# Work-class ROV with two manipulator arms

**Who needs it and why**
- Our offshore crews inspect, repair and dock on subsea structures, often close to a silty seabed.
- We build and mend our own vehicles, so parts must be replaceable from our workshop and ordinary trade suppliers.

**Volume and cost**
- Six vehicles a year.
- A premium working tool: uptime matters more than purchase price, but tooling must suit six a year.

**Work**
- Salt water, 3,000 m deep.
- Thrust: at least 8 kN ahead and 5 kN upward.
- Two arms of seven functions each. Reach at least 1.7 m; lift 120 kg at full stretch.
- Grip at least 3 kN on a 19 mm T-bar handle (ISO 13628-8).
- The pilot aims camera, lamp and sonar together, over at least 280° sideways and 150° up and down.
- Floats level and slightly light. Takes 90 kg of tools, weighed in water, without added floats.

**If power or signal fails**
- An arm must not drop its load.
- A docked vehicle must come free.

**Size and mass**
- At most 3.8 m long with arms folded, 2.0 m wide and 2.6 m tall, to fit the launch cage.
- At most 4,200 kg in air.

**Must fit**
- Tether: two 3,000 V three-phase circuits of 15 A, a third of 2 A, and optical fibre; 145 kW in all.
- Docking frame: two receptacles with 95 mm bores, 1,200 mm apart.
- Deck crane's clamp: takes an 84 mm head on a 60 mm neck.

**Service**
- An arm or a thruster comes off on deck with hand tools.

# The design

## What the depth and the lift demand

At 3,000 m the sea presses with 1,025 × 9.81 × 3,000 = 30 MPa. Any dry housing needs a thick wall, so as much as possible runs in oil at sea pressure.

The arm's hardest case is 120 kg, or 1,177 N, at full stretch. The links give 130 + 770 + 473 + 182 + 384 = 1,939 mm from the azimuth axis to the grip. The elbow then carries 1,177 × 1.039 = 1,223 N m, plus about 165 N m for the 30 kg of arm beyond it, reckoned in air.

## Oil or electricity

Electric thrusters waste less power, but need six drives in pressure housings, and the arms would still want a pump. I choose one hydraulic system at 207 bar. Each of two 63 kW oil-filled motors drives a 100 cc pump: 100 cc × 1,780 rpm = 178 L/min. Six 45 cc thruster motors at 1,100 rpm take 297 L/min together. The pumps could deliver 356, but with pumps 90% efficient the motors' 126 kW drive only 126 × 0.9 / 20.7 = 5.5 L/s, or about 330 L/min, at full pressure. That leaves some 30 L/min for the arms, so moving every axis of both arms at full thrust can slow something down.

The tether's third circuit feeds a transformer, so cameras and controls stay live while the pumps stand.

## Six thrusters

A propeller of 360 mm should give about 2.94 kN at 1,100 rpm, an estimate to be tested. Two thrusters ahead and two across would give 5.9 kN ahead, short of 8. Four at the corners, turned 30° from the long axis, give 4 × 2.94 × cos 30° = 10 kN ahead and 5.9 kN sideways. Two upright ones give 5.9 kN of lift.

The price is that one pair always runs in reverse. The target holds if a reversed thruster still gives 57% of its forward thrust.

The propeller turns in a duct of 366 mm bore, 3 mm clear of its tips. Its shaft bearings run in oil held 0.4 bar over the sea. An oil seal and a separate excluder against silt run on a replaceable, ceramic-coated sleeve.

## Foam above, machinery below

Machinery stands on a 25 mm deck with the main floats above it, which keeps the vehicle upright. Foam for this depth weighs 450 kg/m³. The main floats and the trim blocks together hold 1,247 kg of it, which lifts 1,247 / 450 × 575 = 1,593 kg.

A sealed 5 mm polyethylene skin would be crushed, so each skin has holes that let the sea in round the core. The foam shortens by some 4 mm at depth, so its tie rods pull through polyurethane springs.

Five smaller blocks under the deck set the trim. Four steel weights, 122 kg in air and 106 kg in water, come off when tools go on.

## A frame round two plates

Two 32 mm plates of 6061-T6 run from bow to stern, 480 mm apart. They carry floats, thrusters, bow plates, sensor head and lifting beam. At three times the vehicle's weight the two middle columns, each 150 × 32 mm, see just under 12 MPa. Box-section posts and braces join them to the deck. Every tube is drilled to flood.

## Arms that hold when the oil stops

Vane actuators on each pivot would be compact, but oil leaks past their vanes and a load sinks. Cylinders seal well enough for a lock valve to hold them, at the cost of limited travel: 120° at azimuth and yaw, 135° at shoulder and elbow.

| Axis | Needed, N m | Given, N m |
|---|---|---|
| Shoulder, lowest position | about 2,300 | 3,250 |
| Elbow, straight | 1,390 | 1,745 |
| Wrist pitch, end of travel | 720 | 1,030 |
| Wrist yaw, end of travel | 476 | 570 |

Yaw has the least in hand, 20%. The elbow comes next. Its 50 mm bore gives 1,963 mm² × 20.7 MPa × 0.95 = 38.6 kN, on a lever of 45 mm when straight. A 40 mm bore would give 1,117 N m and fail. Fully folded, the lever is 41 mm, which still gives 1,600 N m against about 1,280.

Apart from the cast shoulder bracket, the links are anodised 6061. Pins of strain-hardened 316 turn in PTFE-lined bronze bushes, and screwed keepers or cross screws hold them. A gerotor motor turns the hand endlessly, so the jaw's oil passes through a rotary union and two plug-in tubes.

The jaw closes on the rod side of a 36/16 cylinder: 817 mm² × 20.7 × 0.95 = 16 kN, or 8 kN a finger. On a heel of 35 mm that gives 8 × 35 / 75 = 3.7 kN at the grip. The palm's outermost tooth stands 82 mm from the pivot, where 8 × 35 / 82 = 3.4 kN is left; one more tooth, at 94 mm, would get just under 3 kN, with nothing to spare for friction. Longer heels would allow that tooth, but widen a hand that already has to be steered clear of the bow and the skid.

The left arm has position sensors on its pivots for fine work. The right arm's shoulder, elbow, pitch and yaw run at set rates, which saves four sensors.

## Docking and letting go

Two probes of 92 mm enter the 95 mm bores with 1.5 mm a side. In each, a cylinder pushes a spool that swings three steel fingers out to 138 mm behind the receptacle's plate. A spring draws them in once their valve lets the oil back to the reservoir. The vehicle should therefore come free without power, but it cannot be relied on to stay latched without it either.

## Looking around

The head hangs under the bow on vane actuators of 330° and 180°. Drift matters little here. About 14 kg of instruments at 150 mm needs 21 N m to tilt, and the actuator gives 40. The leads hang in tied loops.

## The one large dry housing we make

The telemetry can is 220 mm outside and 184 at the seal seats. There the hoop stress is 2 × 30.2 × 110² / (110² − 92²) = 201 MPa, against a yield of about 275. That margin is modest, so every can is pressure-tested.

## Making six a year

- **Frame and skid:** plasma- or laser-cut plate and sawn sections, welded. Many mounting holes are drilled after welding, where distortion no longer matters.
- **Arm links:** milled from plate and block, with a laser-cut rib in the upper arm. The shoulder bracket, with four ears and two horns on one web, would need a 30 kg block, so it is investment-cast in A356.
- **Fingers and propellers:** 24 and 36 a year with curved forms, also investment-cast; their bores are reamed, and the propellers' hub faces milled.
- **Float skins:** rotation-moulded polyethylene, with rounded edges and hollows. They serve as moulds for the poured foam.
- **Fairings:** the lower ones are vacuum-formed ASA with a stepped hem for stiffness. The two waist fairings, with their duct tunnels, are sintered PA12 and need no tool.
- **Bought:** motors, pumps, valves, cylinders, bearings, seals, cameras and sonars.

## Hoses, assembly and service

Arm hoses lie in a loose loop behind each turret, with about 370 mm to spare; the joints should draw 240. They pass round the back of the elbow and through the pitch axis.

The frame is welded first. Then come trim blocks, skid, machinery, pressure housings, level thrusters, lower fairings, head, floats, upright thrusters, rails and arms. Four M16 bolts hold an arm, and four M12 a thruster. Upright thrusters lift out through the floats. A level duct passes only 1 mm under the float, so its removal needs care.

## Check against the brief

- **Volume:** not shown. The processes suit small numbers, but three float moulds and two fairing moulds make only 12 pieces each a year, and the tooling must still be priced. Cost: not costed.
- **Size:** met; about 3.35 m of 3.8 with arms folded, 1.78 m of 2.0 over the rub rails, 2.35 m of 2.6 to the lifting head.
- **Mass:** met on paper. The pieces add up to about 3,720 kg, 480 under the limit of 4,200, and the foam is sized for that. Weigh the first vehicle.
- **Depth:** to be tested.
- **Thrust:** to be tested; estimated 5.9 kN up, and 10 kN ahead less what one pair loses in reverse.
- **Arms:** seven functions each, met. Reach met, 1.94 m against 1.7. The cylinders lift 120 kg by calculation; links and pins are to be proof-loaded.
- **Grip:** met by calculation, 3.7 kN at 75 mm from the pivot and 3.4 kN at the outermost tooth, with a tenth to spare there for friction in the pins. Beyond the teeth a handle isn't held firmly, so the pilot must take it well into the palm.
- **Aiming:** met by the actuators' travel, 330° and 180° against 280° and 150°; the lead loops are to be tested.
- **Trim:** to be tested; about 30 kg light by estimate, 20 with hoses. Tools: met, 106 kg, if they ride at the stern where the weights sat; at the bow they would tilt the vehicle. The crews must still say whether the stern will do.
- **Load held on failure:** met for the arm cylinders, up to their 230 bar reliefs; missed at roll and jaw. Roll has no brake, so an off-centre load can turn. The jaw's lock valve sits on the deck, so a burst jaw hose loses the grip, and any leak in the rotary union slackens it; how long the jaw holds is to be tested. The lock valve must move, with its reliefs, into the jaw cylinder, beyond hose and union, and the wrist motor needs a spring-set brake. The jaw cylinder's base is only 10 mm thick and the wrist motor fills its housing, so both lengthen the hand. Yaw has 570 − 476 = 94 N m to spare, which 94 / 1,177 = 80 mm of added length would use up, even before the added weight. The hand's new length, and whether yaw then needs a larger cylinder, are still to be worked out.
- **Free on failure:** to be tested. The springs draw the fingers in only if the latch valves open to return when they centre; closed ports would trap the oil and keep the vehicle docked. All eight valves of the stern pack are therefore of a kind that opens both ports to return when off, which suits the thrusters too. The release is to be tried with the pumps stopped: slack, on the springs alone, and with the vehicle dragged sideways, since a straight pull helps to fold the fingers.
- **Docking frame and crane clamp:** met as drawn, probes at 1,200 mm and an 84 mm head on a 60 mm neck. The spacings of probes and receptacles may differ by 2 × 1.5 = 3 mm at most, so measure the welded skid.
- **Tether:** to be tested. 126 kW of motor output plus 6 kVA stays within 145 kW only if the motors are at least 91% efficient at full load, and each circuit stays within 15 A only if their power factor is then about 0.89 or more; the maker must confirm both. At full flow and pressure a pump would ask 178 / 60 × 20.7 / 0.9 = 68 kW, so each needs a power limiter, which the model lacks.
- **Service:** met for arms and upright thrusters; open for level thrusters. A moulded float can easily take up that 1 mm, so it needs a recess over the duct, or the thruster a lower seat.
- **Spare parts:** not shown. The workshop and the trade can supply plates, links, bearings and seals; the wrist motor, jaw cylinder, castings and mouldings need named suppliers or stock.
- **Salt water and silt:** not shown; the anodes must be sized and the thrusters' seals run in silt.

Two weak spots remain. The upright thrusters stand amidships, so they carry a load at the bow but cannot level the vehicle under it; its tilt with 120 kg at full stretch must be worked out. And only the pilot keeps an arm from striking the bow or the skid: the controls need no-go zones, and for those the right arm needs its four missing sensors.

## A jaw that may let go

The model that follows has neither the lock valve in the jaw's cylinder nor the brake on the wrist motor. Both hold up its release.

design.py (build123d, millimetres) builds the pieces and their assembly, and ends with product, the parts list, where each made piece names the folder of its shop programs. Its other words: bodies: what moves as one, the first standing still; joins: how the copies of a body hold; joints: a tree, each at 0 in the pose drawn; loops: pins that close a linkage; cables: drawn only; order: each copy with the way it comes from, and how far; show: about six seconds of the product at work; yearly: how many are made in a year; spec: the ratings, loads, sizes and flows of such a product; drives: what moves each axis; tools: tool points with their payload; balances: it walks, flies, swims or balances; tolerances: datums, sizes and fits that matter, by piece. Part 1 of 6:

FILE: design.py
"""Work-class hydraulic ROV with two seven-function arms, a pan-tilt sensor head and a docking skid."""

import functools
import math
from collections import defaultdict, namedtuple

from build123d import *


UP, DOWN, PX, NX, PY, NY = (0, 0, 1), (0, 0, -1), (1, 0, 0), (-1, 0, 0), (0, 1, 0), (0, -1, 0)
SIDES = (-1, 1)
CUT = Mode.SUBTRACT
PITCH = {3: 0.5, 6: 1, 8: 1.25, 10: 1.5, 12: 1.75, 16: 2}  # ISO 261 coarse
FINE = {12: 1.5, 16: 1.5, 20: 1.5, 27: 2}  # oil ports to ISO 9974, valve cavities and subsea connectors
DOWEL_HOLE, LEAD_IN = 9.98, 2  # reamed for ISO 2338 dowels; depth of a 30 degree lead-in
CLEAR = {3: 3.4, 6: 6.6, 8: 9, 10: 11, 12: 13.5, 16: 17.5}  # ISO 273 medium
CAP_HEAD = {3: (5.5, 2.5), 6: (10, 5), 8: (13, 6), 10: (16, 8), 12: (18, 10)}  # ISO 4762: head, key
HEX_HEAD = {8: (13, 5.3), 10: (16, 6.4), 12: (18, 7.5), 16: (24, 10)}  # ISO 4017: flats, height
WASHER = {6: (6.4, 12, 1.6), 8: (8.4, 16, 1.6), 10: (10.5, 20, 2)}  # ISO 7089: bore, outside, thickness

# Frame. The stern repeats the bow about MID
MID = 1350
DECK_TOP, DECK_T, DECK_HALF, DECK_FRONT, DECK_R = 265, 25, 820, 95, 170
BUMPER_T, BUMPER_H, BUMPER_END = 26, 55, 500
BUMPER_SCREWS = [(250, 125), (740, 175), (790, 450)]
SIDE_BUMPER_SCREWS = (-750, -250, 250, 750)
TUBE, TUBE_WALL, TUBE_R = 50, 5, 1
EDGE_BREAK, PLATE_BREAK = 0.3, 1  # on the cut edges that a hand meets; on those of the deck and the uprights
FLOOD_HOLE = 7
WAIST_TOP, WAIST_FRONT, WAIST_HALF = 1060, 560, 290
POST_YS = (700, MID, 2 * MID - 700)
KEEL_X, KEEL_T = 240, 32
KEEL_IN, KEEL_OUT = KEEL_X - KEEL_T / 2, KEEL_X + KEEL_T / 2
BEARER_YS, BEARER_W, BEARER_H, BEARER_HALF = (830, 1090), 60, 40, 600
KNEE_L, KNEE_H, GUSSET_T = 300, 100, 8
BRACE_W, BRACE_REACH = 30, 400  # the braces are as deep as the posts
CENTRE_TIE_XS, SIDE_TIE_X = (-175, 175), 425  # the floats' tie rods
NOSE_TIE, NOSE_BEARER_END = (340, 590), 372  # a third rod ahead of a side float's middle: at depth the three hold 3 kN m against its lift's 1.2
CENTRE_TIES = [(x, y) for x in CENTRE_TIE_XS for y in BEARER_YS]
SIDE_TIES = {s: [(s * NOSE_TIE[0], NOSE_TIE[1]), *((s * SIDE_TIE_X, y) for y in BEARER_YS)] for s in SIDES}
LIFT_W, LIFT_H, LIFT_BOLT, BULLET_NECK = 140, 100, 42, (20, 122)
BAY_PANEL_Y, BAY_PANEL_Z, BAY_PANEL_T, TUBE_CLAMP = 640, 1130, 12, (198, 1243)

# Floats: a moulded skin round poured syntactic foam
FLOAT_HALF, FLOAT_NOSE, FLOAT_BOTTOM, FLOAT_TOP = 865, 35, 1340, 2170
FLOAT_PLAN_R, FLOAT_TOP_R, FLOAT_BOTTOM_R = 420, 405, 235
FLOAT_H = FLOAT_TOP - FLOAT_BOTTOM
SKIN, FOAM_SHRINK, FLOAT_GAP, TIE_HOLE, TIE_BOSS = 5, 2, 2, 22, 56
FILL_HOLE, VENT_HOLE, FILL_YS, TIE_SPRING_L = 25, 9, (600, 960), 32
CENTRE_FLOAT_FRONT = 370
FAIRING_Y, FAIRING_T, FAIRING_SAG, FAIRING_CREASE_R = 1180, 3.7, 0.8, 12  # the wall is what forming leaves of 8 mm sheet
FAIRING = [(800, 522), (760, 819), (618, 995)]  # radius and height of hem, crease and top
HEM_H, HEM_OUT, HEM_RAMP = 22, 3, 18
FAIRING_SCREW_ZS, FAIRING_SCREW_IN, CORNER_STAY_ANGLE = (680, 900), 17, 62  # upper screws and corner stays
SIDE_SCREW_ZS, JET_CUT_R = (620, 748), 215  # the rim is cut away round each vertical thruster's jet
CHEEK_SCREWS, CHEEK_INSERT_L = [(615, 1100), (615, 1200)], 20  # of the waist fairings
CHEEK_LAND = 3  # where the duct's tunnel runs out through a waist fairing's top

# Bow plates and rub rail
PLATE_T, PLATE_HALF, PLATE_BOTTOM, PLATE_TOP = 25, 220, 1440, 1840
RAIL_Z, BRACKET_Z = 1807, 1471
WING_X, WING_R, WING_ARC_Z, WING_BEVEL = 525, 135, 1640, 30
CENTRE_SCREW_X, RAIL_SCREW_XS, BRACKET_SCREW_XS = 180, (303, 574), (291, 457)
BAR_W, BAR_H, RAIL_BOLT = 40, 50, 20
BAR_Y = PLATE_T + BAR_W / 2
RAIL_H, RAIL_X, RAIL_Y, RAIL_HALF = 60, 652, 430, 892
RAIL_KNEE, RAIL_SLANT, RAIL_RADII = 765, 70, (130, 300)
SIDE_RAIL_SCREWS = (-840, -420, 0, 420, 840)
LAMP_Y, LAMP_FOOT, LAMP_SCREWS, LAMP_LEAD_Y = 12, 50, (55, 80), 172
OUTER_LAMP_Z, INNER_LAMP_Z = 1690, 1582
GUARD_T, GUARD_TUBE = 20, 32
GUARD_TUBES = [(70, 2160), (190, 2300), (330, 2300)]
GUARD_TIE = (275, 2105)
GUARD_BOLTS = [(80, 1862), (80, 1897), (330, 2090)]
GUARD_CHEEK = [(48, 1842, 8), (115, 1842, 8), (115, 2040, 30), (360, 2040, 15), (360, 2326, 25), (175, 2326, 25), (48, 2175, 25)]
GUARD_WINDOW = [(108, 2135, 10), (312, 2135, 15), (312, 2274, 15), (202, 2274, 15), (108, 2162, 10)]
MOUNT_Y, MOUNT_T, MOUNT_BAND_ZS = 200, 10, (1955, 1800)
BEACON_X, BEACON_D, BEACON_TOP, SONAR_X, SONAR_D, SONAR_TOP = -95, 112, 2085, 120, 92, 2148
BAND_FOOT = 14

# Skid
SKID_FRONT, SKID_BACK, SKID_H, SKID_IN, SKID_OUT, SKID_T, SKID_FACE_T = -385, -10, 215, 430, 725, 10, 25
PROBE_X, PROBE_FLANGE, PROBE_PCD, PROBE_D, PROBE_L, PROBE_SEAT = 600, 170, 142, 92, 135, 80
PROBE_BODY_L, PROBE_PILOT, NOSE_SCREW_R, NOSE_SCREW_Z, NOSE_SCREW_ANGLES = 68, 10, 31, 82, (90, 210, 330)
NOSE_SLEEVE_D, NOSE_SEAT_Z = 9, 80  # the nose's screws tighten on steel sleeves, not on the plastic
LATCH_ANGLES, LATCH_W, LATCH_SLOT_W, LATCH_SLOT_ZS = (30, 150, 270), 16, 16.4, (39, 98)
LATCH_PIVOT, LATCH_HEEL, LATCH_HEEL_D, LATCH_SWING = (33, 56), 18, 14, 60  # pivot: radius and z
SPOOL_D, SPOOL_L, SPOOL_BORE, SPOOL_FLOOR = 41, 26, 43, 26
RUNNER_X, RUNNER_H, RUNNER_END, SKID_FLOOR_END, SKID_FLOOR_T = 170, 200, 2580, 900, 5
RUNNER_TOP = SKID_FLOOR_T + RUNNER_H
PAD_YS, PAD_BOLTS = (252, 1945), (-100, 0, 100)
INSERT_Z, INSERT_W, INSERT_H, INSERT_R, SKID_EDGE_R = 108, 110, 140, 10, 12

# Thrusters: z along the shaft toward the duct's mouth, x toward the foot
DUCT_MOUTH, VECTOR_ANGLE = (535, 540, 1128), 30
LIFT_THRUSTER_X, LIFT_THRUSTER_Z, TUNNEL_R = 510, 1325, 218
SPIDER_T, DUCT_L, DUCT_R, DUCT_OUT, DUCT_LIP = 12, 180, 183, 211, 8
DUCT_BEVEL = 8  # at 30 degrees, round the tail
DUCT = [(DUCT_R, 0), (DUCT_OUT - DUCT_BEVEL, 0), (DUCT_OUT, DUCT_BEVEL / math.tan(math.radians(30))), (DUCT_OUT, DUCT_L, DUCT_LIP), (DUCT_R, DUCT_L, DUCT_LIP)]
DUCT_SCREW_R, GUARD_SCREW_R = 193, 198
SPIDER_ANGLES, GRILLE_ANGLES = (60, 180, 300), (23, 90, 157, 203, 270, 337)
GRILLE_T, GRILLE_RING, GRILLE_BAR = 8, 165, 6
PEDESTAL_L, PEDESTAL_R, PEDESTAL_H, PEDESTAL_SCREW_R, MOTOR_BOLT_R, FOOT_T = 70, 68, 162, 50, 57, 20
FOOT_BOLTS = [(y, z) for y in (-79, 79) for z in (-20, 20)]
THRUSTER_BEARING_ZS, THRUSTER_BEARING_W, SHAFT_SEAL_D = (-26, -64), 16, 47
SEAL_BOSS_D, SEAL_BOSS_L, SHAFT_SEAL_ZS = 64, 10, (-7.5, 2.5)  # an oil seal, and before it an excluder, with grease between
SLEEVE_D, THRUST_WASHER_D, THRUST_WASHER_T, SLEEVE_SEAL_Z, SLEEVE_GROOVE = 35, 60, 5, 26, (26.8, 2.7)
SHAFT_END_D, KEY_W, KEY_H, KEY_L, KEY_SEAT, KEYWAY_TOP = 25, 8, 7, 63, 8.5, 15.8  # DIN 6885; 135 N m gives 65 MPa on the motor's key, 44 on the propeller's two
PROPELLER_KEY_Z, MOTOR_KEY_Z = 73, -100
THRUSTER_SEAT, THRUSTER_JOURNAL = 62.02, 30.01  # 6206: H7 and k5
HUB_Z, HUB_L, HUB_D, PROPELLER_D = 40, 70, 70, 360
SLEEVE_ZS = (THRUSTER_BEARING_ZS[0] + THRUSTER_BEARING_W, HUB_Z - THRUST_WASHER_T)
BLADE = [(22, 14, 28, 26), (184, 92, 32, 5)]  # radius, half chord, half rise, thickness: pitch 380, for 300 kgf at 1100 rpm

# Sensor head: the cradle's pieces have their origin on the tilt axis
SHELF_Z, SHELF_T, SHELF_FRONT, SHELF_BACK = 1336, 10, 100, 330
SHELF_BOLTS = [(s * (KEEL_IN - 22), y) for s in SIDES for y in (125, 305)]
PAN_Y, PAN_D, PAN_BOTTOM, PAN_FLANGE, PAN_BOLT = 190, 138, 1161, 178, 76
TILT_Z, TILT_POSE = 1050, 22
FORK_GAP, FORK_HALF, FORK_ROOF = 33, 55, 88
FORK_SCREWS = [(x, y) for x in (-20, 20) for y in (-35, 35)]
FORK_SLOT_W, FORK_SLOT_ZS = 14, (15, 74)  # in each leg, for the lines to the tilt shaft's ends
TILT_PORT, TILT_LINE, TILT_LINE_BEND = (3, 13), 4, 14  # a port's y and z in the shaft's end
CRADLE_Z, CRADLE_T, CRADLE_HALF, CHEEK_T = -60, 12, 77, 8
CRADLE_BOLTS = [(x, y) for x in (-54, 54) for y in (-45, 45)]
CRADLE_SCREW_YS = (-25, 25)
CAMERA_D, CAMERA_REACH, CAMERA_BAND_YS = 124, 160, (-48, 48)
UPPER_BANDS, LOWER_BANDS = [(-50, -8), (0, -8)], [(-70, -108), (-25, -108)]
HEAD_LAMP = (-108, 52)
RED_CAMERA, RED_CAMERA_TILT, RED_BAND = (-10, 5, 1308), 42, 62
LEAD_CLIP, LEAD_CLIP_D = (45, 318), 25  # under the shelf, on each side
# The head's leads hang from the clips in loops of 650 mm and more, which only ties gather; pan and tilt take up 590
LEAD_LOOPS = {-1: [(-115, 302, 1285), (-190, 320, 1205), (-238, 350, 1120), (-205, 385, 1040), (-130, 390, 1045)], 1: [(100, 330, 1262), (140, 400, 1225), (172, 470, 1150), (150, 470, 1065), (90, 410, 1045)]}
LEAD_TIES = [(-1, 0), (-1, 1), (-1, 2), (1, 0), (1, 2)]

# Arms: each link has x along it, y along its pivot, z toward its back
ARM_X, ARM_Y = 563, 168
SHOULDER_X, SHOULDER_Z, UPPER_L, FORE_L, KNUCKLE_L = 130, 190, 770, 473, 182
Pose = namedtuple("Pose", "azimuth shoulder elbow pitch yaw roll jaw")
POSES = {-1: Pose(3.5, 98, 119, 27, 61, 22, 6), 1: Pose(5, 91, 133, 58, 71, 83, 1)}
# The cylinders' strokes end these ranges; only the pilot keeps an arm off the bow and the skid
LIMITS = Pose((-60, 60), (-33, 102), (0, 135), (-45, 75), (-30, 90), None, (-6.5, 27))
BASE_T, BASE_BOSS, POST_D, HUB_BOTTOM, HUB_H = 35, 48, 80, 50, 170
POST_HEAD, HUB_HALF = 116, 70  # the shoulder's peak torque bends the post with 141 MPa
BASE = [(68, 130, 95), (-150, 130, 40), (-500, -95, 30), (-500, -190, 20), (-110, -190, 40), (-80, -220, 25), (-12, -220, 25), (-12, -180, 25), (-42, -135, 15), (68, -90, 40)]
BASE_BOLTS = [(-45, -192), (-72, 100), (-135, 95), (-370, -70)]
ANCHOR, ANCHOR_SCREWS = (-450, -150), [(x, y) for x in (-36, 14) for y in (-21, 21)]
LEVER_X, LEVER_R, LEVER_Z, LEVER_H, LEVER_HALF, LEVER_GAP = 12, 130, 85, 70, 24, 30
WEB_X, WEB_T, WEB_BOTTOM, WEB_TOP = -75, 25, -140, 10
WEB_BOLTS = [(y, z) for y in (-56, 56) for z in (-12, -68)]
EAR_R, EAR_T, EAR_OUT, EAR_IN = 42, 18, 134, 95
HORN, HORN_R, HORN_Y, HORN_BOSS = (84, -150), 28, -28, 19
EAR_YS, HORN_YS = (EAR_OUT, EAR_IN, EAR_T - EAR_IN, EAR_T - EAR_OUT), (EAR_IN, HORN_Y + EAR_T)
UPPER_IN, UPPER_T, BACK_Z, BACK_T, RIB_T = 96, 18, 37, 25, 15
UPPER_OUT = UPPER_IN + UPPER_T
BACK_SCREW_XS, RIB_SCREW_XS = (150, 300, 460, 610), (170, 290, 410, 540)
BACK_DOWEL_XS, RIB_DOWEL_XS, DOWEL_L = (225, 535), (230, 350, 450, 500), 40  # they locate the pin bores and take the cylinders' 24 kN in shear
TRUNNION, ELBOW_ANCHOR, ELBOW_CRANK = (510, 43, -70), (175, -51, 0), (101, -51, -53)
PITCH_ANCHOR, PITCH_CRANK = (70, 50, 14), (10, 50, -85)
# A screw through the forearm's rib into a cross thread holds each of its two cylinder pins: the side of its head, how far that is from the pin's axis, size and length
PinScrew = namedtuple("PinScrew", "way seat size length")
ELBOW_ROD_SCREW, PITCH_ANCHOR_SCREW = PinScrew(DOWN, 23, 8, 30), PinScrew(NX, 28, 6, 35)
FOREARM_PINS = [(PITCH_ANCHOR, PITCH_ANCHOR_SCREW), (ELBOW_CRANK, ELBOW_ROD_SCREW)]
YAW_ANCHOR, YAW_CRANK = (-60, -18, 0), (27, -45, 0)
FORE_HALF, FORE_WALL, FORE_ROOF, FORE_NOTCH, FORE_RIB = 94, 15, 40, 348, 22
FORE_FLAT = ELBOW_CRANK[2] - ELBOW_ROD_SCREW.seat  # under the crank, for that screw's head
FORE_NOTCH_R, FORE_FLANK = 36, [(0, 0, 38), (ELBOW_CRANK[0], ELBOW_CRANK[2], 25), (FORE_L, 0, 36), (335, 22, 40), (25, 32, 30)]
FORE_CROWN = [(-FORE_HALF, FORE_FLAT), (FORE_HALF, FORE_FLAT), (FORE_HALF, 50, 22), (0, 64, 300), (-FORE_HALF, 50, 22)]
KNUCKLE_GAP, KNUCKLE_T, KNUCKLE_RELIEF, CLEVIS_IN, CLEVIS_OUT = 32, 15, 12, 65, 110
KNUCKLE_BOLTS, FITTED_SHANK, FITTED_DEPTH = [(x, s * 76) for x in (56, 84) for s in SIDES], 13, 7  # DIN 609 shanks locate plates and clevises
KNUCKLE_TAIL = [(-88, 14, 12), (-88, -50, 12), (42, -50, 11), (42, -92, 12), (104, -92, 12)]
KNUCKLE_TONGUE = [(104, 20, 11), (178, -33, 28), (212, -22, 26), (212, 22, 26), (172, 68, 12), (104, 92, 30), (42, 92, 6)]
YOKE_IN, YOKE_OUT, YOKE_ROOT, YOKE_DISC = 49, 61, 80, 98
YOKE_PLUGS = {1: (87, -26, YOKE_OUT), -1: (87, 20, -YOKE_OUT)}  # a flush screw at the root of each ear
WRIST_X, WRIST_L, WRIST_D, WRIST_BORE = 123, 125, 127, 90
WRIST_SCREWS = [(y, z) for y in (-38, 38) for z in (-38, 38)]
WRIST_DIMPLE_Z, WRIST_DIMPLE_ANGLES = 10, range(30, 360, 60)  # for a hook spanner
WRIST_BEARING_ZS, SPINDLE_D, SPINDLE_REAR, NOSE_Z, NOSE_T, TANG = (72, 94), 55, 64, 126, 12, (44, 18, 12)
WRIST_MOTOR_D, MOTOR_SCREW_R, PORT_BLOCK = 94, 40, (62, 84, 47)  # the block stands 1 proud of the yoke's root
WRIST_PORTS = [(x, y) for x in (19, -19) for y in (-29, 0, 29)]  # one row to each open side of the yoke: roll A, drain, roll B; jaw A, plug, jaw B
JAW_BORE, JAW_BORE_L, CIRCLIP_GROOVE = 42, 70, 2.15
JAW_FLOOR, LEAD_HOLE = NOSE_Z + NOSE_T - JAW_BORE_L, 5
FEED_X, FEED_D, FEED_BORE, FEED_ZS = 13, 8, 3, (42, 76)  # two tubes plug the jaw's cylinder into the wrist motor's rotary union
FEED_SEAL_ZS, FEED_GROOVE = (FEED_ZS[0] + 4, FEED_ZS[1] - 4), (5.7, 2)  # the groove's diameter and width
HEAD_SCREWS = [(y, z) for y in (-42, 42) for z in (-14, 14)]
JAW_X, JAW_Y, JAW_IN, JAW_OUT, JAW_BASE_T, HEEL = 309, 57, 26, 40, 14, 35
TINE_Z, FINGER_GATE, HEEL_BLOCK, HEEL_T = 36, 21, 14, 16
HEEL_HALF, HEEL_SLOT = 23, HEEL_BLOCK + 0.3  # the slot between the heel's prongs ends in a half round
# x, y, height, width and lean: the two fingers' tips lean apart, so that they mesh
TINE = [(38, -17, 20, 12, 0), (56, -20, 40, 21, 0), (80, -22, 35, 21, 0), (105, -20, 30, 20, 0), (128, -12, 27, 19, 1), (150, -6, 24, 18, 3), (172, -8, 23, 17, 6), (192, -19, 24, 16, 8), (208, -35, 23, 14, 9), (220, -50, 13, 10, 9)]
PALM, TOOTH_H, TOOTH_PITCH = 46, 4, 12  # the palms lie parallel on a 19 mm T-bar handle (ISO 13628-8), and shut to 4
KEEPER_T, KEEPER_SCREWS, PIN_NECK, NECK_PLAY, PIN_HEAD = 4, (27, 44), 16, 0.1, 9
SENSOR_SCREWS, SENSOR_H, SENSOR_FACE, MAGNET_GAP = [(94, -7), (94, 7)], 52, 33, 2
BLANK_SCREWS, BLANK_T = [*SENSOR_SCREWS, (122, 4)], 4
PORT_RELIEF = 230  # bar, across each lock valve: trapped oil gives way to an overload, and as it swells on the way up
Ram = namedtuple("Ram", "bore rod tube closed stroke pin eye butt tail")  # eye, butt: widths of the rod's and the barrel's eye; tail: barrel behind a trunnion
AZIMUTH_RAM = Ram(40, 25, 52, 351, 226, 25, 29, 29, 0)  # its stroke ends at 60 degrees each way, on a lever of 51 mm or more
SHOULDER_RAM = Ram(50, 32, 64, 356, 321, 25, 66, 0, 70)
ELBOW_RAM = Ram(50, 30, 62, 485, 215, 25, 54, 84, 0)
PITCH_RAM = Ram(40, 22, 50, 325, 152, 20, 27, 54, 0)
YAW_RAM = Ram(40, 18, 50, 197, 91, 25, 56, 0, 55)  # at the end of its stroke the rod is still 2.5 clear of the yaw pin
SHOULDER_STUB, YAW_STUB, EYE_BUSH_L, EYE_BUSH_WALL, BUSH_TIGHT = 22, 18, 25, 1.5, 0.045
BUSH_SEAT = 28  # H7

# Seats of pins and position sensors: z out of the face, x toward the keeper's or sensor's screws
SHOULDER_SEATS = {s: Plane((0, s * EAR_OUT, 0), (-1, 0, -2), (0, s, 0)) for s in SIDES}
HORN_SEAT = Plane((HORN[0], HORN_Y, HORN[1]), (-3, 0, 2), NY)
LEVER_SEATS = {s: Plane((LEVER_X, s * LEVER_R, HUB_BOTTOM + LEVER_H), (0, -s, 0), UP) for s in SIDES}
ANCHOR_SEAT = Plane((0, 0, HUB_BOTTOM + LEVER_H - BASE_T), NX, UP)
ELBOW_SEAT = Plane((UPPER_L, UPPER_OUT, 0), NX, PY)
ELBOW_ANCHOR_SEAT = Plane((ELBOW_ANCHOR[0], -UPPER_OUT, 0), PX, NY)
PITCH_SEAT = Plane((0, CLEVIS_OUT, 0), PX, PY)
PITCH_CRANK_SEAT = Plane((PITCH_CRANK[0], 18, PITCH_CRANK[2]), (4, 0, 1), NY)
YAW_SEAT = Plane((0, 0, YOKE_OUT), PX, UP)
YAW_CRANK_SEATS = {s: Plane((*YAW_CRANK[:2], s * YOKE_OUT), (6, 1, 0), (0, 0, s)) for s in SIDES}
TAIL_SEAT = Plane((*YAW_ANCHOR[:2], KNUCKLE_GAP + KNUCKLE_T), (2, -1, 0), UP)
COVER_SCREWS = [(35, -18), (70, -18)]
SHOULDER_SENSOR = Plane((0, -UPPER_OUT, 0), PX, NY)
ELBOW_SENSOR = Plane((0, -FORE_HALF, 0), (6, 0, 1), NY)
PITCH_SENSOR = Plane((FORE_L, FORE_HALF, 0), NX, PY)
YAW_SENSOR = Plane((KNUCKLE_L, 0, KNUCKLE_GAP + KNUCKLE_T + KNUCKLE_RELIEF), (-9, 4, 0), UP)

# Machinery on the deck: where each unit stands, and its bolts
Unit = namedtuple("Unit", "places bolts")
POWER_UNIT = Unit([Pos(-130, 1005), Pos(130, 1695) * Rot(0, 0, 180)], [(x, y) for x in (-230, 230) for y in (-175, 175)])
TRANSFORMER = Unit([Pos(0, 2465)], [(x, y) for x in (-325, 325) for y in (-80, 80)])
VALVE_PACK = Unit([Pos(-640, 945) * Rot(0, 0, 90), Pos(640, 945) * Rot(0, 0, 90), Pos(0, 2180)], [(x, y) for x in (-222, 222) for y in (-76, 76)])
RESERVOIR = Unit([Pos(0, MID)], [(-165, 0), (165, 0)])
COMPENSATOR = Unit([*(Pos(s * 112, 600) * Rot(0, 0, 90) for s in SIDES), Pos(540, 1960), Pos(-540, 1960)], [(0, -80), (0, 80)])
FILTER = Unit([Pos(-380, 1930), Pos(380, 1980)], [(0, -65), (0, 65)])  # pressure, return
JAW_LOCK = Unit([Pos(s * 475, 768) for s in SIDES], [(-42, 0), (42, 0)])
JUNCTION_BOX = Unit([Pos(0, y) for y in (940, 1100, 1260)], [(-125, 0), (125, 0)])  # lamps, cameras, instruments
BOX_SHELF_T, BOX_SOCKETS = 20, [(x, y, 145) for y in (-38, 0, 38) for x in (-80, -40, 0, 40, 80)]
BALLAST, BALLAST_T = Unit([Pos(s * 530, 2460) for s in SIDES], [(-80, 0), (80, 0)]), 50
HOSE_BLOCK = Unit([Pos(s * 283, 400) for s in SIDES], [(-55, 0), (55, 0)])
DOPPLER_LOG = Unit([Pos(8, 195)], [(-60, 80), (60, 80)])
DRILLED_BRACKET = Unit([Pos(-10, 340)], [(-70, 40), (70, 40)])
ANODE = Unit([Pos(s * 640, y) for y in (1640, 2240) for s in SIDES], [(-55, 0), (55, 0)])
# With the blocks under the deck the vehicle floats level and 30 kg light, 20 with hoses and cables; its four steel weights, 106 kg in water, come off for tools
TrimFloat = namedtuple("TrimFloat", "places bolts width length")
TRIM_FLOAT = TrimFloat([Pos(s * 475, 710) for s in SIDES], [(-200, -125), (200, -125), (0, 415)], 550, 960)
KEEL_FLOAT = TrimFloat([Pos(0, 975)], [(-100, -190), (100, -190), (0, 205)], 280, 650)
STERN_FLOAT = TrimFloat([Pos(s * 475, 1830) for s in SIDES], [(0, -265), (0, 265)], 550, 600)
TRIM_FLOATS, TRIM_FLOAT_H = {"Trim float": TRIM_FLOAT, "Keel float": KEEL_FLOAT, "Stern float": STERN_FLOAT}, 225
EARTH_STUD, WASH_D = (-355, 2300), 340  # the deck is open under each vertical thruster
DECK_WINDOWS = [(590, 690, 775, 1115), (440, 740, 1705, 1825), (625, 760, 1870, 2085), (300, 740, 2125, 2190), (20, 270, 2400, 2530)]  # on each side
DECK_UNITS = (ANODE, POWER_UNIT, TRANSFORMER, VALVE_PACK, RESERVOIR, COMPENSATOR, FILTER, JAW_LOCK, BALLAST, HOSE_BLOCK, DOPPLER_LOG, DRILLED_BRACKET)
UNIT_FOOT, MOTOR_Z, MOTOR_HALF, PUMP_BOLT = 15, 170, 310, 90  # SAE C two-bolt pump flange
PUMP_OUTLET, RELIEF_H = (125, 0, 90), 60
PACK_L, PACK_W, PACK_RIM, PACK_FOOT, LID_T, LID_OVER = 400, 180, 22, 35, 20, 4
LID_CORD, LID_GROOVE, LID_SEAL_IN, LID_SEAL_R = 3.5, (4.8, 2.7), 16, 18  # the lid seats on the rim and squeezes the cord by 0.8; at 0.7 bar it gives back 0.15 of that
PLUG_Y, PLUG_Z, BOARD_Z, PACK_H, LID_VALVE = 22, 30, 44, 70, (-160, 40)  # heights over the floor that the valves stand on
VALVE_XS = [42 * k - 147 for k in range(8)]
LID_SCREW_IN = 7
LID_SCREWS = [(72 * k - 180, s * (PACK_W / 2 - LID_SCREW_IN)) for k in range(6) for s in SIDES] + [(s * (PACK_L / 2 - LID_SCREW_IN), k * 40) for k in SIDES for s in SIDES]
# Pressure and return galleries (y, z) and their bore; heights, thread and bore of ports A and B; a cavity's bores from its mouth down; top and depth of the pockets in its flanks
Pack = namedtuple("Pack", "name floor thread galleries gallery ports port bore steps pocket")
ARM_VALVES = Pack("Arm", 100, 20, [(-13, 18), (13, 43)], 18.5, {-1: 61, 1: 75}, 12, 7, (18.5, 17, 16, 15), (46, 54))
THRUSTER_VALVES = Pack("Thruster", 158, 27, [(-17, 42), (17, 82)], 32, {-1: 111, 1: 130}, 20, 12.5, (25, 24, 23, 22), (90, 42))
FLANGE_BOLTS, FLANGE_T, MAIN_GALLERY_L = [(x, y) for x in (-15.1, 15.1) for y in (-29.35, 29.35)], 18, 360  # SAE J518 code 61, 1 1/4 inch
PACK_KINDS, FITTING_L, STUD_L, PORT_DEPTH = (ARM_VALVES, ARM_VALVES, THRUSTER_VALVES), 22, 14, 18
BANJO_W, BANJO_L, HOSE_BEND, MAIN_BEND = 34, 75, 100, 130  # a thruster's hose end over its seals and to its ferrule's end; least radius of those hoses, and of the steel mains
BOARD_L, BOARD_W = 130, 124
INLET_SOCKET, SENSOR_SOCKET, BUS_SOCKET, COIL_SOCKET_Y, STATION_PITCH = (58, 42), (-27, 43), (-52, 43), -41, 14.5  # JST XH, at pin 1
BOARD_SCREWS = [(x, y) for x in (-58, 58) for y in (-56, 56)]
CAN_D, CAN_BORE, CAN_SEAT, CAN_L, CAP_T, CAP_SPIGOT, CAN_SCREW_R, CAN_FOOT = 220, 180, 184, 480, 32, 24, 101, 24
SEAL_GROOVE = (-16, -11.2)
CAN_Z = FLOAT_BOTTOM + CAN_FOOT + CAN_D / 2


# Sketches and features

def level(z):
    return Plane.XY.offset(z)


def side(y):
    """Sketch plane for (x, z) at y; it extrudes toward -y."""
    return Plane.XZ.offset(-y)


def across(x):
    """Sketch plane for (y, z) at x; it extrudes toward +x."""
    return Plane.YZ.offset(x)


def closed(corners):
    """A face from corners (arrival, middle of its arc or None, departure), joined by lines."""
    edges = []
    for (a, m, b), (following, _, _) in zip(corners, corners[1:] + corners[:1]):
        if m is not None:
            edges.append(Edge.make_three_point_arc(a, m, b))
        if (following - b).length > 1e-6:
            edges.append(Edge.make_line(b, following))
    face = Face(Wire(edges))
    return face if face.normal_at().Z > 0 else -face


def outline(points):
    """A polygon of (x, y) or (x, y, corner radius)."""
    corners = []
    for before, here, after in zip(points[-1:] + points[:-1], points, points[1:] + points[:1]):
        p = Vector(here[:2])
        if len(here) < 3 or not here[2]:
            corners.append((p, None, p))
            continue
        u, v = (Vector(before[:2]) - p).normalized(), (Vector(after[:2]) - p).normalized()
        half = math.acos(u.dot(v)) / 2
        leg = here[2] / math.tan(half)
        corners.append((p + u * leg, p + (u + v).normalized() * (here[2] / math.sin(half) - here[2]), p + v * leg))
    return closed(corners)


def hull(circles):
    """The outline stretched round circles (x, y, r), given anticlockwise."""
    normals = [math.atan2(b[1] - a[1], b[0] - a[0]) - math.acos((a[2] - b[2]) / math.dist(a[:2], b[:2])) for a, b in zip(circles, circles[1:] + circles[:1])]
    corners = []
    for (x, y, r), start, end in zip(circles, normals[-1:] + normals[:-1], normals):
        a, m, b = (Vector(x + r * math.cos(t), y + r * math.sin(t)) for t in (start, start + (end - start) % math.tau / 2, end))
        corners.append((a, m if r else None, b))
    return closed(corners)


def rect(x0, x1, y0, y1, r=0):
    return outline([(x0, y0, r), (x1, y0, r), (x1, y1, r), (x0, y1, r)])


def disc(d, x=0, y=0):
    return Face(Wire.make_circle(d / 2, Plane((x, y, 0))))


def half_section(points):
    """An outline of (radius, z), to revolve about z."""
    return Plane.XZ * outline(points)


def polar(r, angles, z=0):
    return [(r * math.cos(math.radians(a)), r * math.sin(math.radians(a)), z) for a in angles]


def spot(place, *point):
    return (place * Pos(*point)).position


def heading(place, way):
    return (spot(place, *way) - place.position).normalized()


def bosses(points, way, d, length, mode=Mode.ADD):
    with Locations(*[Plane(p, z_dir=way).location for p in points]):
        Cylinder(d / 2, length, align=(Align.CENTER, Align.CENTER, Align.MIN), mode=mode)


def holes(points, way, d, depth):
    bosses(points, way, d, depth, CUT)


def tapped(points, way, size, depth, pitches=PITCH):
    """Blind threads, with the tap drill three pitches deeper."""
    holes(points, way, size, depth)
    holes(points, way, size - pitches[size], depth + 3 * pitches[size])


def through_tapped(points, way, size, depth):
    """Threads through a plate, from the mouth that the screw leaves open; that mouth is broken by 0.5."""
    holes(points, way, size, depth)
    with Locations(*[Plane(p, z_dir=way).location for p in points]):
        Cone(size / 2 + 0.5, size / 2 - 0.5, 1, align=(Align.CENTER, Align.CENTER, Align.MIN), mode=CUT)


def drilled(points, way, d, depth):
    """Blind holes that end in the drill's point."""
    holes(points, way, d, depth)
    with Locations(*[Plane(Vector(p) + Vector(way) * depth, z_dir=way).location for p in points]):
        Cone(d / 2, 0, 0.3 * d, align=(Align.CENTER, Align.CENTER, Align.MIN), mode=CUT)


def seat_bore(point, way, d, depth):
    """A bore with a lead-in, for a bearing or a seal."""
    holes([point], way, d, depth)
    with Locations(Plane(point, z_dir=way).location):
        Cone(d / 2 + LEAD_IN * math.tan(math.radians(30)), d / 2, LEAD_IN, align=(Align.CENTER, Align.CENTER, Align.MIN), mode=CUT)


def countersink(points, way, size):
    with Locations(*[Plane(p, z_dir=way).location for p in points]):
        Cone(1.12 * size, 0.12 * size, size, align=(Align.CENTER, Align.CENTER, Align.MIN), mode=CUT)


def countersunk(points, way, size, depth):
    """Holes for ISO 10642 screws."""
    holes(points, way, CLEAR[size], depth)
    countersink(points, way, size)


def pin_seat(seat, d, depth, wall):
    """A reamed hole for a pin, and its keeper's threads through the wall."""
    holes([seat.origin], -seat.z_dir, d, depth)
    holes([seat.from_local_coords((x, 0)) for x in KEEPER_SCREWS], -seat.z_dir, 6, wall)


def sensor_seat(seat):
    tapped([seat.from_local_coords(p) for p in SENSOR_SCREWS], -seat.z_dir, 6, 10)


def rounded_block(x0, x1, y0, y1, z0, z1, r, grow=0):
    solid = Solid.make_box(x1 - x0 + 2 * grow, y1 - y0 + 2 * grow, z1 - z0 + 2 * grow, Plane((x0 - grow, y0 - grow, z0 - grow)))
    return solid.fillet(r + grow, solid.edges())


def box_section(w, h, r=TUBE_R):
    x, y = w / 2 - TUBE_WALL, h / 2 - TUBE_WALL
    return Face(rect(-w / 2, w / 2, -h / 2, h / 2, r).outer_wire(), [rect(-x, x, -y, y, max(r - TUBE_WALL, 0)).outer_wire()])


def box_tube(w, h, length, r=TUBE_R):
    """Box section along x, about its middle, drilled through both walls near each end, to flood and to vent."""
    with BuildPart() as tube:
        extrude(across(0) * box_section(w, h, r), length / 2, both=True)
        holes([(s * (length / 2 - 20), 0, -h / 2) for s in SIDES], UP, FLOOD_HOLE, h)
    return tube.part


def other_hand(piece, plane):
    with BuildPart() as mirrored:
        add(piece)
        mirror(about=plane, mode=Mode.REPLACE)
    return mirrored.part


# The parts list

PIECES = {}
# The foundry heat-treats the A356 castings to T6
ALU, SHEET_ALU, CAST_ALU, STAINLESS = "aluminium 6061-T6", "aluminium 5052-H32", "aluminium A356", "stainless steel 316"
YELLOW, YELLOW_PAINT, BLACK, BLACK_PAINT, SLATE = "#f5b800 plastic", "#f5b800 paint", "#1e2024 plastic", "#14161a paint", "#4d565f plastic"
BRIGHT, GREY = "aluminium", "#85888c anodised aluminium"


def listed(function, entry):
    PIECES[function.__name__[5:].replace("_", " ").capitalize()] = entry
    return function


def made(material, finish, **more):
    return lambda function: listed(function, {"folder": function.__name__[5:], "material": material, "finish": finish, **more})


def bought(what, material, finish, grams, threads=()):
    return lambda function: listed(function, {"bought": what, "material": material, "finish": finish, "grams": grams, "threads": list(threads)})


def standard(what):
    return lambda function: listed(function, {"bought": what, "material": STAINLESS, "finish": "stainless steel"})


def threads(points, way, size, depth, male=False, pitches=PITCH):
    return [{"male": male, "d": size, "pitch": pitches[size], "from": list(p), "to": list(Vector(p) + Vector(way) * depth)} for p in points]


def stud(size, length):
    """The fine thread of a fitting that screws in from z = 0."""
    return threads([(0, 0, 0)], DOWN, size, length, True, FINE)


# Frame

def both_ends(points):
    return [(s * x, y) for x, bow in points for s in SIDES for y in (bow, 2 * MID - bow)]


@made(ALU, BRIGHT)
def make_deck():
    with BuildPart() as deck:
        extrude(rect(-DECK_HALF, DECK_HALF, DECK_FRONT, 2 * MID - DECK_FRONT, DECK_R), -DECK_T)
        extrude([rect(s * 285, s * 775, MID - 148, MID + 148, 40) for s in SIDES], -DECK_T, mode=CUT)  # thruster wash
        holes([(s * LIFT_THRUSTER_X, MID, 0) for s in SIDES], DOWN, WASH_D, DECK_T)
        holes([(s * KEEL_X, y, 0) for s in SIDES for y in POST_YS], DOWN, 22, DECK_T)  # the posts drain here
        extrude(DOPPLER_LOG.places[0] * outline([(-62, -50, 10), (62, -50, 10), (100, -12, 10), (100, 50, 10), (-100, 50, 10), (-100, -12, 10)]), -DECK_T, mode=CUT)  # the log's beams, and the probes' hoses
        tapped([(0, DECK_FRONT, -DECK_T / 2)], PY, 10, 20)
        extrude([place * rect(-170, 170, -95, 95, 40) for place in POWER_UNIT.places], -DECK_T, mode=CUT)  # under the motors' ribs
        extrude(VALVE_PACK.places[2] * rect(-165, 165, -60, 60, 30), -DECK_T, mode=CUT)
        through_tapped([spot(place, *bolt, -DECK_T) for unit in DECK_UNITS for place in unit.places for bolt in unit.bolts], UP, 12, DECK_T)
        extrude([rect(s * x0, s * x1, y0, y1, 30) for x0, x1, y0, y1 in DECK_WINDOWS for s in SIDES], -DECK_T, mode=CUT)
        holes([spot(place, *bolt) for block in TRIM_FLOATS.values() for place in block.places for bolt in block.bolts], DOWN, CLEAR[12], DECK_T)
        holes([(*EARTH_STUD, 0)], DOWN, 8, DECK_T)
        holes([(s * (ARM_X + y), ARM_Y - x, 0) for s in SIDES for x, y in BASE_BOLTS], DOWN, 16, DECK_T)
        holes([(s * RUNNER_X, y + step, 0) for s in SIDES for y in PAD_YS for step in PAD_BOLTS], DOWN, CLEAR[16], DECK_T)
        through_tapped([(x, y, 0) for x, y in both_ends(BUMPER_SCREWS)], DOWN, 10, DECK_T)
        for s in SIDES:
            tapped([(s * DECK_HALF, MID + y, -DECK_T / 2) for y in SIDE_BUMPER_SCREWS], (-s, 0, 0), 8, 18)
    return deck.part


@made(ALU, BRIGHT)
def make_post():
    return box_tube(TUBE, TUBE, WAIST_TOP - TUBE - DECK_TOP)


def frame_brace(w, h, foot, head, rise):
    """Box section from the deck at x = foot to the level rise at x = head, mitred at both ends."""
    with BuildPart() as brace:
        extrude(across(-h) * box_section(w, h), math.hypot(head - foot, rise) + 2 * h, dir=PX)
        lean = Vector(rise, 0, head - foot)
        split(bisect_by=Plane((0, 0, 0), z_dir=lean))
        split(bisect_by=Plane((lean.length, 0, 0), z_dir=lean), keep=Keep.BOTTOM)
        holes([(x, w / 2, 0) for x in (40, lean.length - 40)], NY, FLOOD_HOLE, TUBE_WALL)
    return brace.part


def brace_place(foot, head, rise):
    return Pos(foot, 0, DECK_TOP) * Rot(0, -math.degrees(math.atan2(rise, head - foot)), 0)


LONG_BRACE, CROSS_BRACE = (60, BRACE_REACH, WAIST_TOP - DECK_TOP), (KEEL_X - 44, 18, WAIST_TOP - TUBE - DECK_TOP)


@made(ALU, BRIGHT)
def make_long_brace():
    """From the foot of a middle post to the upright: takes the docking load."""
    return frame_brace(BRACE_W, TUBE, *LONG_BRACE)


@made(ALU, BRIGHT)
def make_cross_brace():
    """From the foot of an end post to the middle of its waist beam."""
    return frame_brace(TUBE, BRACE_W, *CROSS_BRACE)


@made(ALU, BRIGHT)
def make_waist_beam():
    return box_tube(TUBE, TUBE, 2 * WAIST_HALF)


@made(ALU, BRIGHT)
def make_waist_rail():
    return box_tube(TUBE, TUBE, 2 * (MID - WAIST_FRONT - TUBE))


@made(ALU, BRIGHT)
def make_waist_end_beam():
    return box_tube(TUBE, TUBE, 2 * (WAIST_HALF + TUBE))


@made(ALU, BRIGHT)
def make_upright():
    """One of the two plates that run from bow to stern between the floats."""
    bow = [(WAIST_FRONT, WAIST_TOP, 0), (WAIST_FRONT, FLOAT_BOTTOM, 180), (PLATE_T, FLOAT_BOTTOM, 100), (PLATE_T, FLOAT_TOP, 335)]
    sill, lintel, column = FLOAT_BOTTOM - BEARER_H, FLOAT_TOP - 70, MID - 75  # three times the vehicle's weight on the lift beam gives the middle columns 12 MPa
    windows = [[(235, 1425), (705, 1425), (705, lintel), (430, lintel), (235, 1990)], [(765, sill), (column, sill), (column, lintel), (765, lintel)], [(1120, 1120), (1240, 1120), (1240, 1230), (1120, 1230)]]
    with BuildPart() as upright:
        extrude(across(0) * outline(bow + [(2 * MID - y, z, r) for y, z, r in reversed(bow)]), KEEL_T / 2, both=True)
        for s in SIDES:
            extrude([across(-KEEL_T / 2) * outline([(MID + s * (MID - y), z, 25) for y, z in corners]) for corners in windows], KEEL_T, mode=CUT)
        face = -KEEL_T / 2
        holes([(face, y, z) for y, z in GUARD_BOLTS], PX, 12, KEEL_T)
        holes([(face, LAMP_Y + y, z) for y in LAMP_SCREWS for z in (OUTER_LAMP_Z, INNER_LAMP_Z)], PX, CLEAR[6], KEEL_T)
        holes([(face, 2 * MID - LAMP_Y - y, OUTER_LAMP_Z) for y in LAMP_SCREWS], PX, CLEAR[6], KEEL_T)
        holes([(face, y, OUTER_LAMP_Z) for y in (LAMP_LEAD_Y, 2 * MID - LAMP_LEAD_Y)], PX, 22, KEEL_T)  # lamp leads
        holes([(face, y, z) for y, z in CHEEK_SCREWS], PX, CLEAR[8], KEEL_T)
        tapped([(0, PLATE_T, z) for z in (RAIL_Z, BRACKET_Z)], PY, 10, 20)
    return upright.part


TIE_THREADS = [(x, 0, BEARER_H / 2) for x in (-SIDE_TIE_X, *CENTRE_TIE_XS, SIDE_TIE_X)]


@made(ALU, BRIGHT, threads=threads(TIE_THREADS, DOWN, 16, BEARER_H))
def make_float_bearer():
    with BuildPart() as bearer:
        Box(2 * BEARER_HALF, BEARER_W, BEARER_H)
        holes(TIE_THREADS, DOWN, 16, BEARER_H)
        holes([(0, 0, BEARER_H / 2)], DOWN, CLEAR[12], BEARER_H)
    return bearer.part


NOSE_THREAD = [(NOSE_TIE[0] - KEEL_OUT, 0, BEARER_H / 2)]


@made(ALU, BRIGHT, threads=threads(NOSE_THREAD, DOWN, 16, BEARER_H))
def make_nose_bearer():
    """Stands out from the upright under a side float's nose; the rod's pull and the float's seat on it balance each other."""
    with BuildPart() as bearer:
        extrude(across(0) * rect(-BEARER_W / 2, BEARER_W / 2, -BEARER_H / 2, BEARER_H / 2), NOSE_BEARER_END - KEEL_OUT)
        holes(NOSE_THREAD, DOWN, 16, BEARER_H)
    return bearer.part


@made(ALU, BRIGHT)
def make_bearer_knee():
    with BuildPart() as knee:
        extrude(side(6) * outline([(0, 0), (KNEE_L, 0), (KNEE_L, -12), (12, -KNEE_H), (0, -KNEE_H)]), 12)
    return knee.part


@made(ALU, BRIGHT)
def make_cross_bar():
    with BuildPart() as bar:
        Box(2 * KEEL_IN, BAR_W, BAR_H)
        tapped([(s * CENTRE_SCREW_X, -BAR_W / 2, 0) for s in SIDES], PY, 8, 18)
    return bar.part


@made(ALU, BRIGHT)
def make_cable_tab():
    with BuildPart() as tab:
        extrude(side(0) * rect(-45, 45, -35, 0), 6)
        holes([(0, 0, -24)], NY, 7, 6)
    return tab.part


@made(ALU, BRIGHT)
def make_right_plate_bracket():
    with BuildPart() as bracket:
        extrude(side(BAR_W) * outline([(KEEL_OUT, -28), (585, -28), (606, 28), (KEEL_OUT, 28)]), BAR_W)
        extrude(side(BAR_W - 8) * outline([(500, -22, 7), (581, -22, 7), (597, 22, 7), (500, 22, 7)]), BAR_W, mode=CUT)
        tapped([(x, 0, 0) for x in BRACKET_SCREW_XS], PY, 8, 18)
    return bracket.part


@made(ALU, BRIGHT)
def make_left_plate_bracket():
    return other_hand(make_right_plate_bracket(), Plane.YZ)


@made(ALU, BRIGHT)
def make_lift_beam():
    with BuildPart() as beam:
        Box(2 * KEEL_IN, LIFT_W, LIFT_H)
        tapped([(a * LIFT_BOLT, b * LIFT_BOLT, LIFT_H / 2) for a in SIDES for b in SIDES], DOWN, 16, 34)
    return beam.part


@made(STAINLESS, "stainless steel")
def make_lift_bullet():
    """The deck crane's lifting clamp grips under its head; at sea the vehicle is launched and recovered in its cage."""
    flange, head = BULLET_NECK
    with BuildPart() as bullet:
        revolve(half_section([(0, 0), (78, 0), (78, flange), (30, flange), (30, head), (42, head), (42, 140), (18, 180), (0, 180)]))
        holes([(a * LIFT_BOLT, b * LIFT_BOLT, 0) for a in SIDES for b in SIDES], UP, CLEAR[16], flange)
    return bullet.part


def level_thruster(s):
    """Where the bow thruster on side s lies."""
    turn = math.radians(VECTOR_ANGLE)
    way = Vector(-s * math.sin(turn), -math.cos(turn), 0)
    return Plane(Vector(s * DUCT_MOUTH[0], *DUCT_MOUTH[1:]) - way * (SPIDER_T + DUCT_L), (-s * math.cos(turn), math.sin(turn), 0), way).location


PAD_PLACE = Pos(PEDESTAL_H, 0, -PEDESTAL_L / 2)
OUTRIGGER_L = (spot(level_thruster(1) * PAD_PLACE, FOOT_T, 0, 0).X - KEEL_OUT) / math.cos(math.radians(VECTOR_ANGLE))

STUB_L = LIFT_THRUSTER_X - PEDESTAL_H - FOOT_T - KEEL_OUT


@made(ALU, BRIGHT)
def make_thruster_outrigger():
    with BuildPart() as outrigger:
        extrude(across(0) * box_section(100, 60), OUTRIGGER_L + 50, dir=PX)
        split(bisect_by=Plane((OUTRIGGER_L, 0, 0), z_dir=(1, 0, math.tan(math.radians(VECTOR_ANGLE)))), keep=Keep.BOTTOM)
        holes([(30, 50, 0)], NY, FLOOD_HOLE, 100)
    return outrigger.part


@made(ALU, BRIGHT)
def make_outrigger_gusset():
    """One over and one under each outrigger spread the thrust along the upright."""
    slope = math.tan(math.radians(VECTOR_ANGLE))
    with BuildPart() as gusset:
        extrude(side(GUSSET_T / 2) * outline([(45, -22), *((OUTRIGGER_L - z * slope, z) for z in (-80, 130)), (45, 22)]), GUSSET_T)
    return gusset.part


@made(ALU, BRIGHT)
def make_stub_gusset():
    with BuildPart() as gusset:
        extrude(side(GUSSET_T / 2) * outline([(6, -28), (STUB_L, -150), (STUB_L, 45), (6, 28)]), GUSSET_T)
    return gusset.part


@made(ALU, BRIGHT)
def make_thruster_stub():
    return box_tube(100, 60, STUB_L)


@made(ALU, BRIGHT)
def make_thruster_pad():
    with BuildPart() as pad:
        extrude(across(0) * rect(-97, 97, -38, 38, 8), FOOT_T)
        holes([(0, y, z) for y, z in FOOT_BOLTS], PX, 12, FOOT_T)
    return pad.part


@made(ALU, BRIGHT)
def make_acoustic_mount():
    top, bottom = MOUNT_BAND_ZS[0] + 50, MOUNT_BAND_ZS[1] - 30
    with BuildPart() as mount:
        extrude(side(MOUNT_T) * outline([(-KEEL_IN, bottom), (KEEL_IN, bottom), (KEEL_IN, 1900), (198, 1900), (198, top, 4), (SONAR_X - 15, top, 4), (SONAR_X - 15, 1850, 10),
                                         (BEACON_X + 15, 1850, 10), (BEACON_X + 15, top, 4), (-198, top, 4), (-198, 1900), (-KEEL_IN, 1900)]), MOUNT_T)
        holes([(x, 0, z) for x in (BEACON_X, SONAR_X) for z in MOUNT_BAND_ZS], PY, CLEAR[6], MOUNT_T)
        extrude([side(MOUNT_T) * rect(s * 176 - 5, s * 176 + 5, top - 50, top - 20, 3) for s in SIDES], MOUNT_T, mode=CUT)
    return mount.part


@made(ALU, BRIGHT)
def make_junction_shelf():
    """Carries the junction boxes between the uprights"""
    with BuildPart() as shelf:
        extrude(rect(-150, 150, POST_YS[0] - 15, MID + 15, 10), BOX_SHELF_T)
        extrude(rect(-95, 95, POST_YS[0] + 45, MID - 45, 25), BOX_SHELF_T, mode=CUT)
        holes([spot(place, *bolt) for place in JUNCTION_BOX.places for bolt in JUNCTION_BOX.bolts], UP, 12, BOX_SHELF_T)
    return shelf.part


@made(ALU, YELLOW_PAINT)
def make_bay_panel():
    with BuildPart() as panel:
        extrude(side(0) * rect(-KEEL_IN, KEEL_IN, BAY_PANEL_Z, FLOAT_BOTTOM - 10), BAY_PANEL_T)
        holes([(TUBE_CLAMP[0], 0, TUBE_CLAMP[1])], NY, 6, BAY_PANEL_T)
    return panel.part


@bought("twin tube clamp DIN 3015-3 for 6 mm tubes at 20, polypropylene", "PP", BLACK, 12)
def make_tube_clamp():
    with BuildPart() as clamp:
        extrude(rect(-19, 19, -15, 15, 2), 22)
        holes([(s * 10, -15, 11) for s in SIDES], PY, 6, 30)
        holes([(0, 0, 0)], UP, CLEAR[6], 22)
    return clamp.part


def fairing_seat(z, below, above):
    """Where a screw sits on one of the fairing's cones: z out of it, x down its slope."""
    lean = math.atan2(below[0] - above[0], above[1] - below[1])
    return Pos(below[0] - (z - below[1]) * math.tan(lean), 0, z) * Rot(0, 90 - math.degrees(lean), 0)


FAIRING_SEATS = [fairing_seat(*row) for row in zip(FAIRING_SCREW_ZS, FAIRING, FAIRING[1:])]
# Each stay: its piece, its place about the fairing's centre, its pads, and how far they lie under the curved wall
Stay = namedtuple("Stay", "piece place seats sag")
END_STAY = Stay("End stay", Rot(0, 0, -90), FAIRING_SEATS, FAIRING_SAG)
SIDE_STAY = Stay("Side stay", Pos(0, MID - FAIRING_Y), [fairing_seat(z, *FAIRING[:2]) for z in SIDE_SCREW_ZS], 0)
CORNER_STAYS = {s: Stay("Corner stay", Rot(0, 0, s * CORNER_STAY_ANGLE - 90), FAIRING_SEATS, FAIRING_SAG) for s in SIDES}
STAYS = (END_STAY, SIDE_STAY, *CORNER_STAYS.values())


@made(ALU, BRIGHT)
def make_fairing_pad():
    """Lies behind the lower fairing, at each seam and each corner."""
    with BuildPart() as pad:
        extrude(rect(-60, 60, -28, 28, 6), -12)
        holes([(0, s * FAIRING_SCREW_IN, 0) for s in SIDES], DOWN, 8, 12)
    return pad.part


def fairing_stay(stay, root, arch=()):
    """A plate from the waist frame, root from the fairing's centre, to its pads."""
    lands = [spot(seat, x, 0, -FAIRING_T - stay.sag - 12) for seat in reversed(stay.seats) for x in (-50, 50)]
    under = WAIST_TOP - TUBE
    with BuildPart() as plate:
        extrude(side(6) * outline([(root - 20, under), (root + 20, under), (root + 20, under - 50, 20), *((p.X, p.Z) for p in lands), *arch, (root - 20, under - 100, 40)]), 12)
    return plate.part


@made(ALU, BRIGHT)
def make_end_stay():
    return fairing_stay(END_STAY, FAIRING_Y - WAIST_FRONT - TUBE / 2 - 5)


@made(ALU, BRIGHT)
def make_side_stay():
    return fairing_stay(SIDE_STAY, WAIST_HALF + TUBE / 2)


@made(ALU, BRIGHT)
def make_corner_stay():
    """Arched, so that the reservoir passes under it."""
    return fairing_stay(CORNER_STAYS[1], (WAIST_HALF + TUBE / 2) / math.sin(math.radians(CORNER_STAY_ANGLE)), [(725, 625, 10), (655, 860, 30)])


# Floats and fairings

SYNTACTIC = "syntactic foam filling of macrospheres and slow casting resin with glass microspheres, 450 kg/m3, 3000 m"


def rail_plan(inset):
    """What lies within the rub rail's outer face, less inset, round the right bow corner."""
    slant = math.radians(RAIL_SLANT)
    knee, hip = (RAIL_KNEE - inset * math.tan(slant / 2), inset), (RAIL_HALF - inset, (RAIL_HALF - RAIL_KNEE) * math.tan(slant) + inset * math.tan(math.pi / 4 - slant / 2))
    return outline([(-100, inset), (*knee, RAIL_RADII[0] - inset), (*hip, RAIL_RADII[1] - inset), (RAIL_HALF - inset, 2 * MID), (-100, 2 * MID)])


def rail_band(outer, inner, x=RAIL_X, y=RAIL_Y):
    return ((rail_plan(outer) & rect(x, 2 * RAIL_HALF, -100, y)) - rail_plan(inner)).face()


def round_off(body, inset):
    """Rounds a float's hollow corners to R6 and its edges to R10, for the moulding."""
    for hollow, r in ((True, 6 + inset), (False, 10 - inset)):
        solid, normals = body.part.solid(), defaultdict(list)
        for face in solid.faces():
            for edge in face.edges():
                if edge.length > 0.01:
                    normals[edge].append(face.normal_at(edge.center()))
        sharp = {edge: n[0] - n[-1] for edge, n in normals.items() if n[0].dot(n[-1]) < 0.999}
        edges = [edge for edge, across_it in sharp.items() if solid.is_inside(edge.center() + across_it.normalized() / 2) == hollow]
        if edges:
            add(solid.fillet(r, edges), mode=Mode.REPLACE)


@functools.cache
def side_float_body(inset):
    """The right bow float, or the room inset inside it."""
    x0, x1, y0, y1 = KEEL_OUT + FLOAT_GAP + inset, FLOAT_HALF - inset, FLOAT_NOSE + inset, MID - FLOAT_GAP - inset
    rail, bracket, lamp, groove = RAIL_Z - FLOAT_BOTTOM, BRACKET_Z - FLOAT_BOTTOM, OUTER_LAMP_Z - FLOAT_BOTTOM, PLATE_T + BAR_W + 6
    with BuildPart() as body:
        extrude(level(inset) * outline([(x0, y0), (x1, y0, FLOAT_PLAN_R - inset), (x1, y1), (x0, y1)]), FLOAT_H - 2 * inset)
        for end, r in ((-1, FLOAT_TOP_R), (0, FLOAT_BOTTOM_R)):
            fillet([e for e in body.faces().sort_by(Axis.Z)[end].edges() if e.center().X > x0 + 1 and e.center().Y < y1 - 1], r - inset)
        holes([(LIFT_THRUSTER_X, MID, 0)], UP, 2 * (TUNNEL_R + inset), FLOAT_H)
        extrude(level(rail) * rail_band(-50, groove + inset, 0, MID), BAR_H / 2 + 4 + inset, both=True, mode=CUT)
        add(rounded_block(200, 900, -50, groove, bracket - 60, bracket + 32, 6, inset), mode=CUT)
        add(rounded_block(200, 365, -50, LAMP_LEAD_Y + 18, INNER_LAMP_Z - FLOAT_BOTTOM - 25, lamp + 56, 25, inset), mode=CUT)
        round_off(body, inset)
    return body.part


@functools.cache
def centre_float_body(inset):
    """A centre float, with a tunnel for a pressure can."""
    half, tunnel = KEEL_IN - FLOAT_GAP, CAN_D / 2 + 15 + inset
    with BuildPart() as body:
        add(rounded_block(-half, half, CENTRE_FLOAT_FRONT, MID - LIFT_W / 2 - 12, 0, FLOAT_H, 20, -inset))
        extrude(side(MID) * hull([(0, -50, tunnel), (0, CAN_Z - FLOAT_BOTTOM, tunnel)]), MID, mode=CUT)
        round_off(body, inset)
    return body.part


def float_holes(ties):
    """The holes in a float's skin, as (mouth, way, diameter).

    It is filled upside down through one large hole, and vents by the other. Both are drilled clear afterwards:
    through them and the small ones on top the sea floods the gap round the core, so that the skin bears no pressure.
    """
    rods = [((x, y, z), way, TIE_HOLE) for x, y in ties for z, way in ((0, UP), (FLOAT_H, DOWN))]
    return rods + [((ties[-1][0], y, z), way, d) for y in FILL_YS for z, way, d in ((0, UP, FILL_HOLE), (FLOAT_H, DOWN, VENT_HOLE))]


def float_skin(body, ties):
    with BuildPart() as skin:
        add(body(0))
        add(body(SKIN), mode=CUT)
        for mouth, way, d in float_holes(ties):
            holes([mouth], way, d, 2 * SKIN)
    return skin.part


def float_core(body, ties):
    """Macrospheres are packed in, and resin run round them in lifts of 100 mm, each left to cool; the foam shrinks off the skin.

    A glass-fibre sleeve of 20 bore is cast in for each tie rod, and there the foam is topped up to bear the washers.
    """
    rods = [(x, y, SKIN) for x, y in ties]
    with BuildPart() as core:
        add(body(SKIN + FOAM_SHRINK))
        bosses(rods, UP, TIE_BOSS, FLOAT_H - 2 * SKIN)
        holes(rods, UP, 20, FLOAT_H)
    return core.part


@made("HDPE", YELLOW)
def make_right_float_skin():
    return float_skin(side_float_body, SIDE_TIES[1])


@made("HDPE", YELLOW)
def make_left_float_skin():
    return other_hand(make_right_float_skin(), Plane.YZ)


@made("HDPE", YELLOW)
def make_centre_float_skin():
    return float_skin(centre_float_body, CENTRE_TIES)


@bought(SYNTACTIC, "epoxy resin", "#e8e2cf plastic", 206500)
def make_right_float_core():
    return float_core(side_float_body, SIDE_TIES[1])
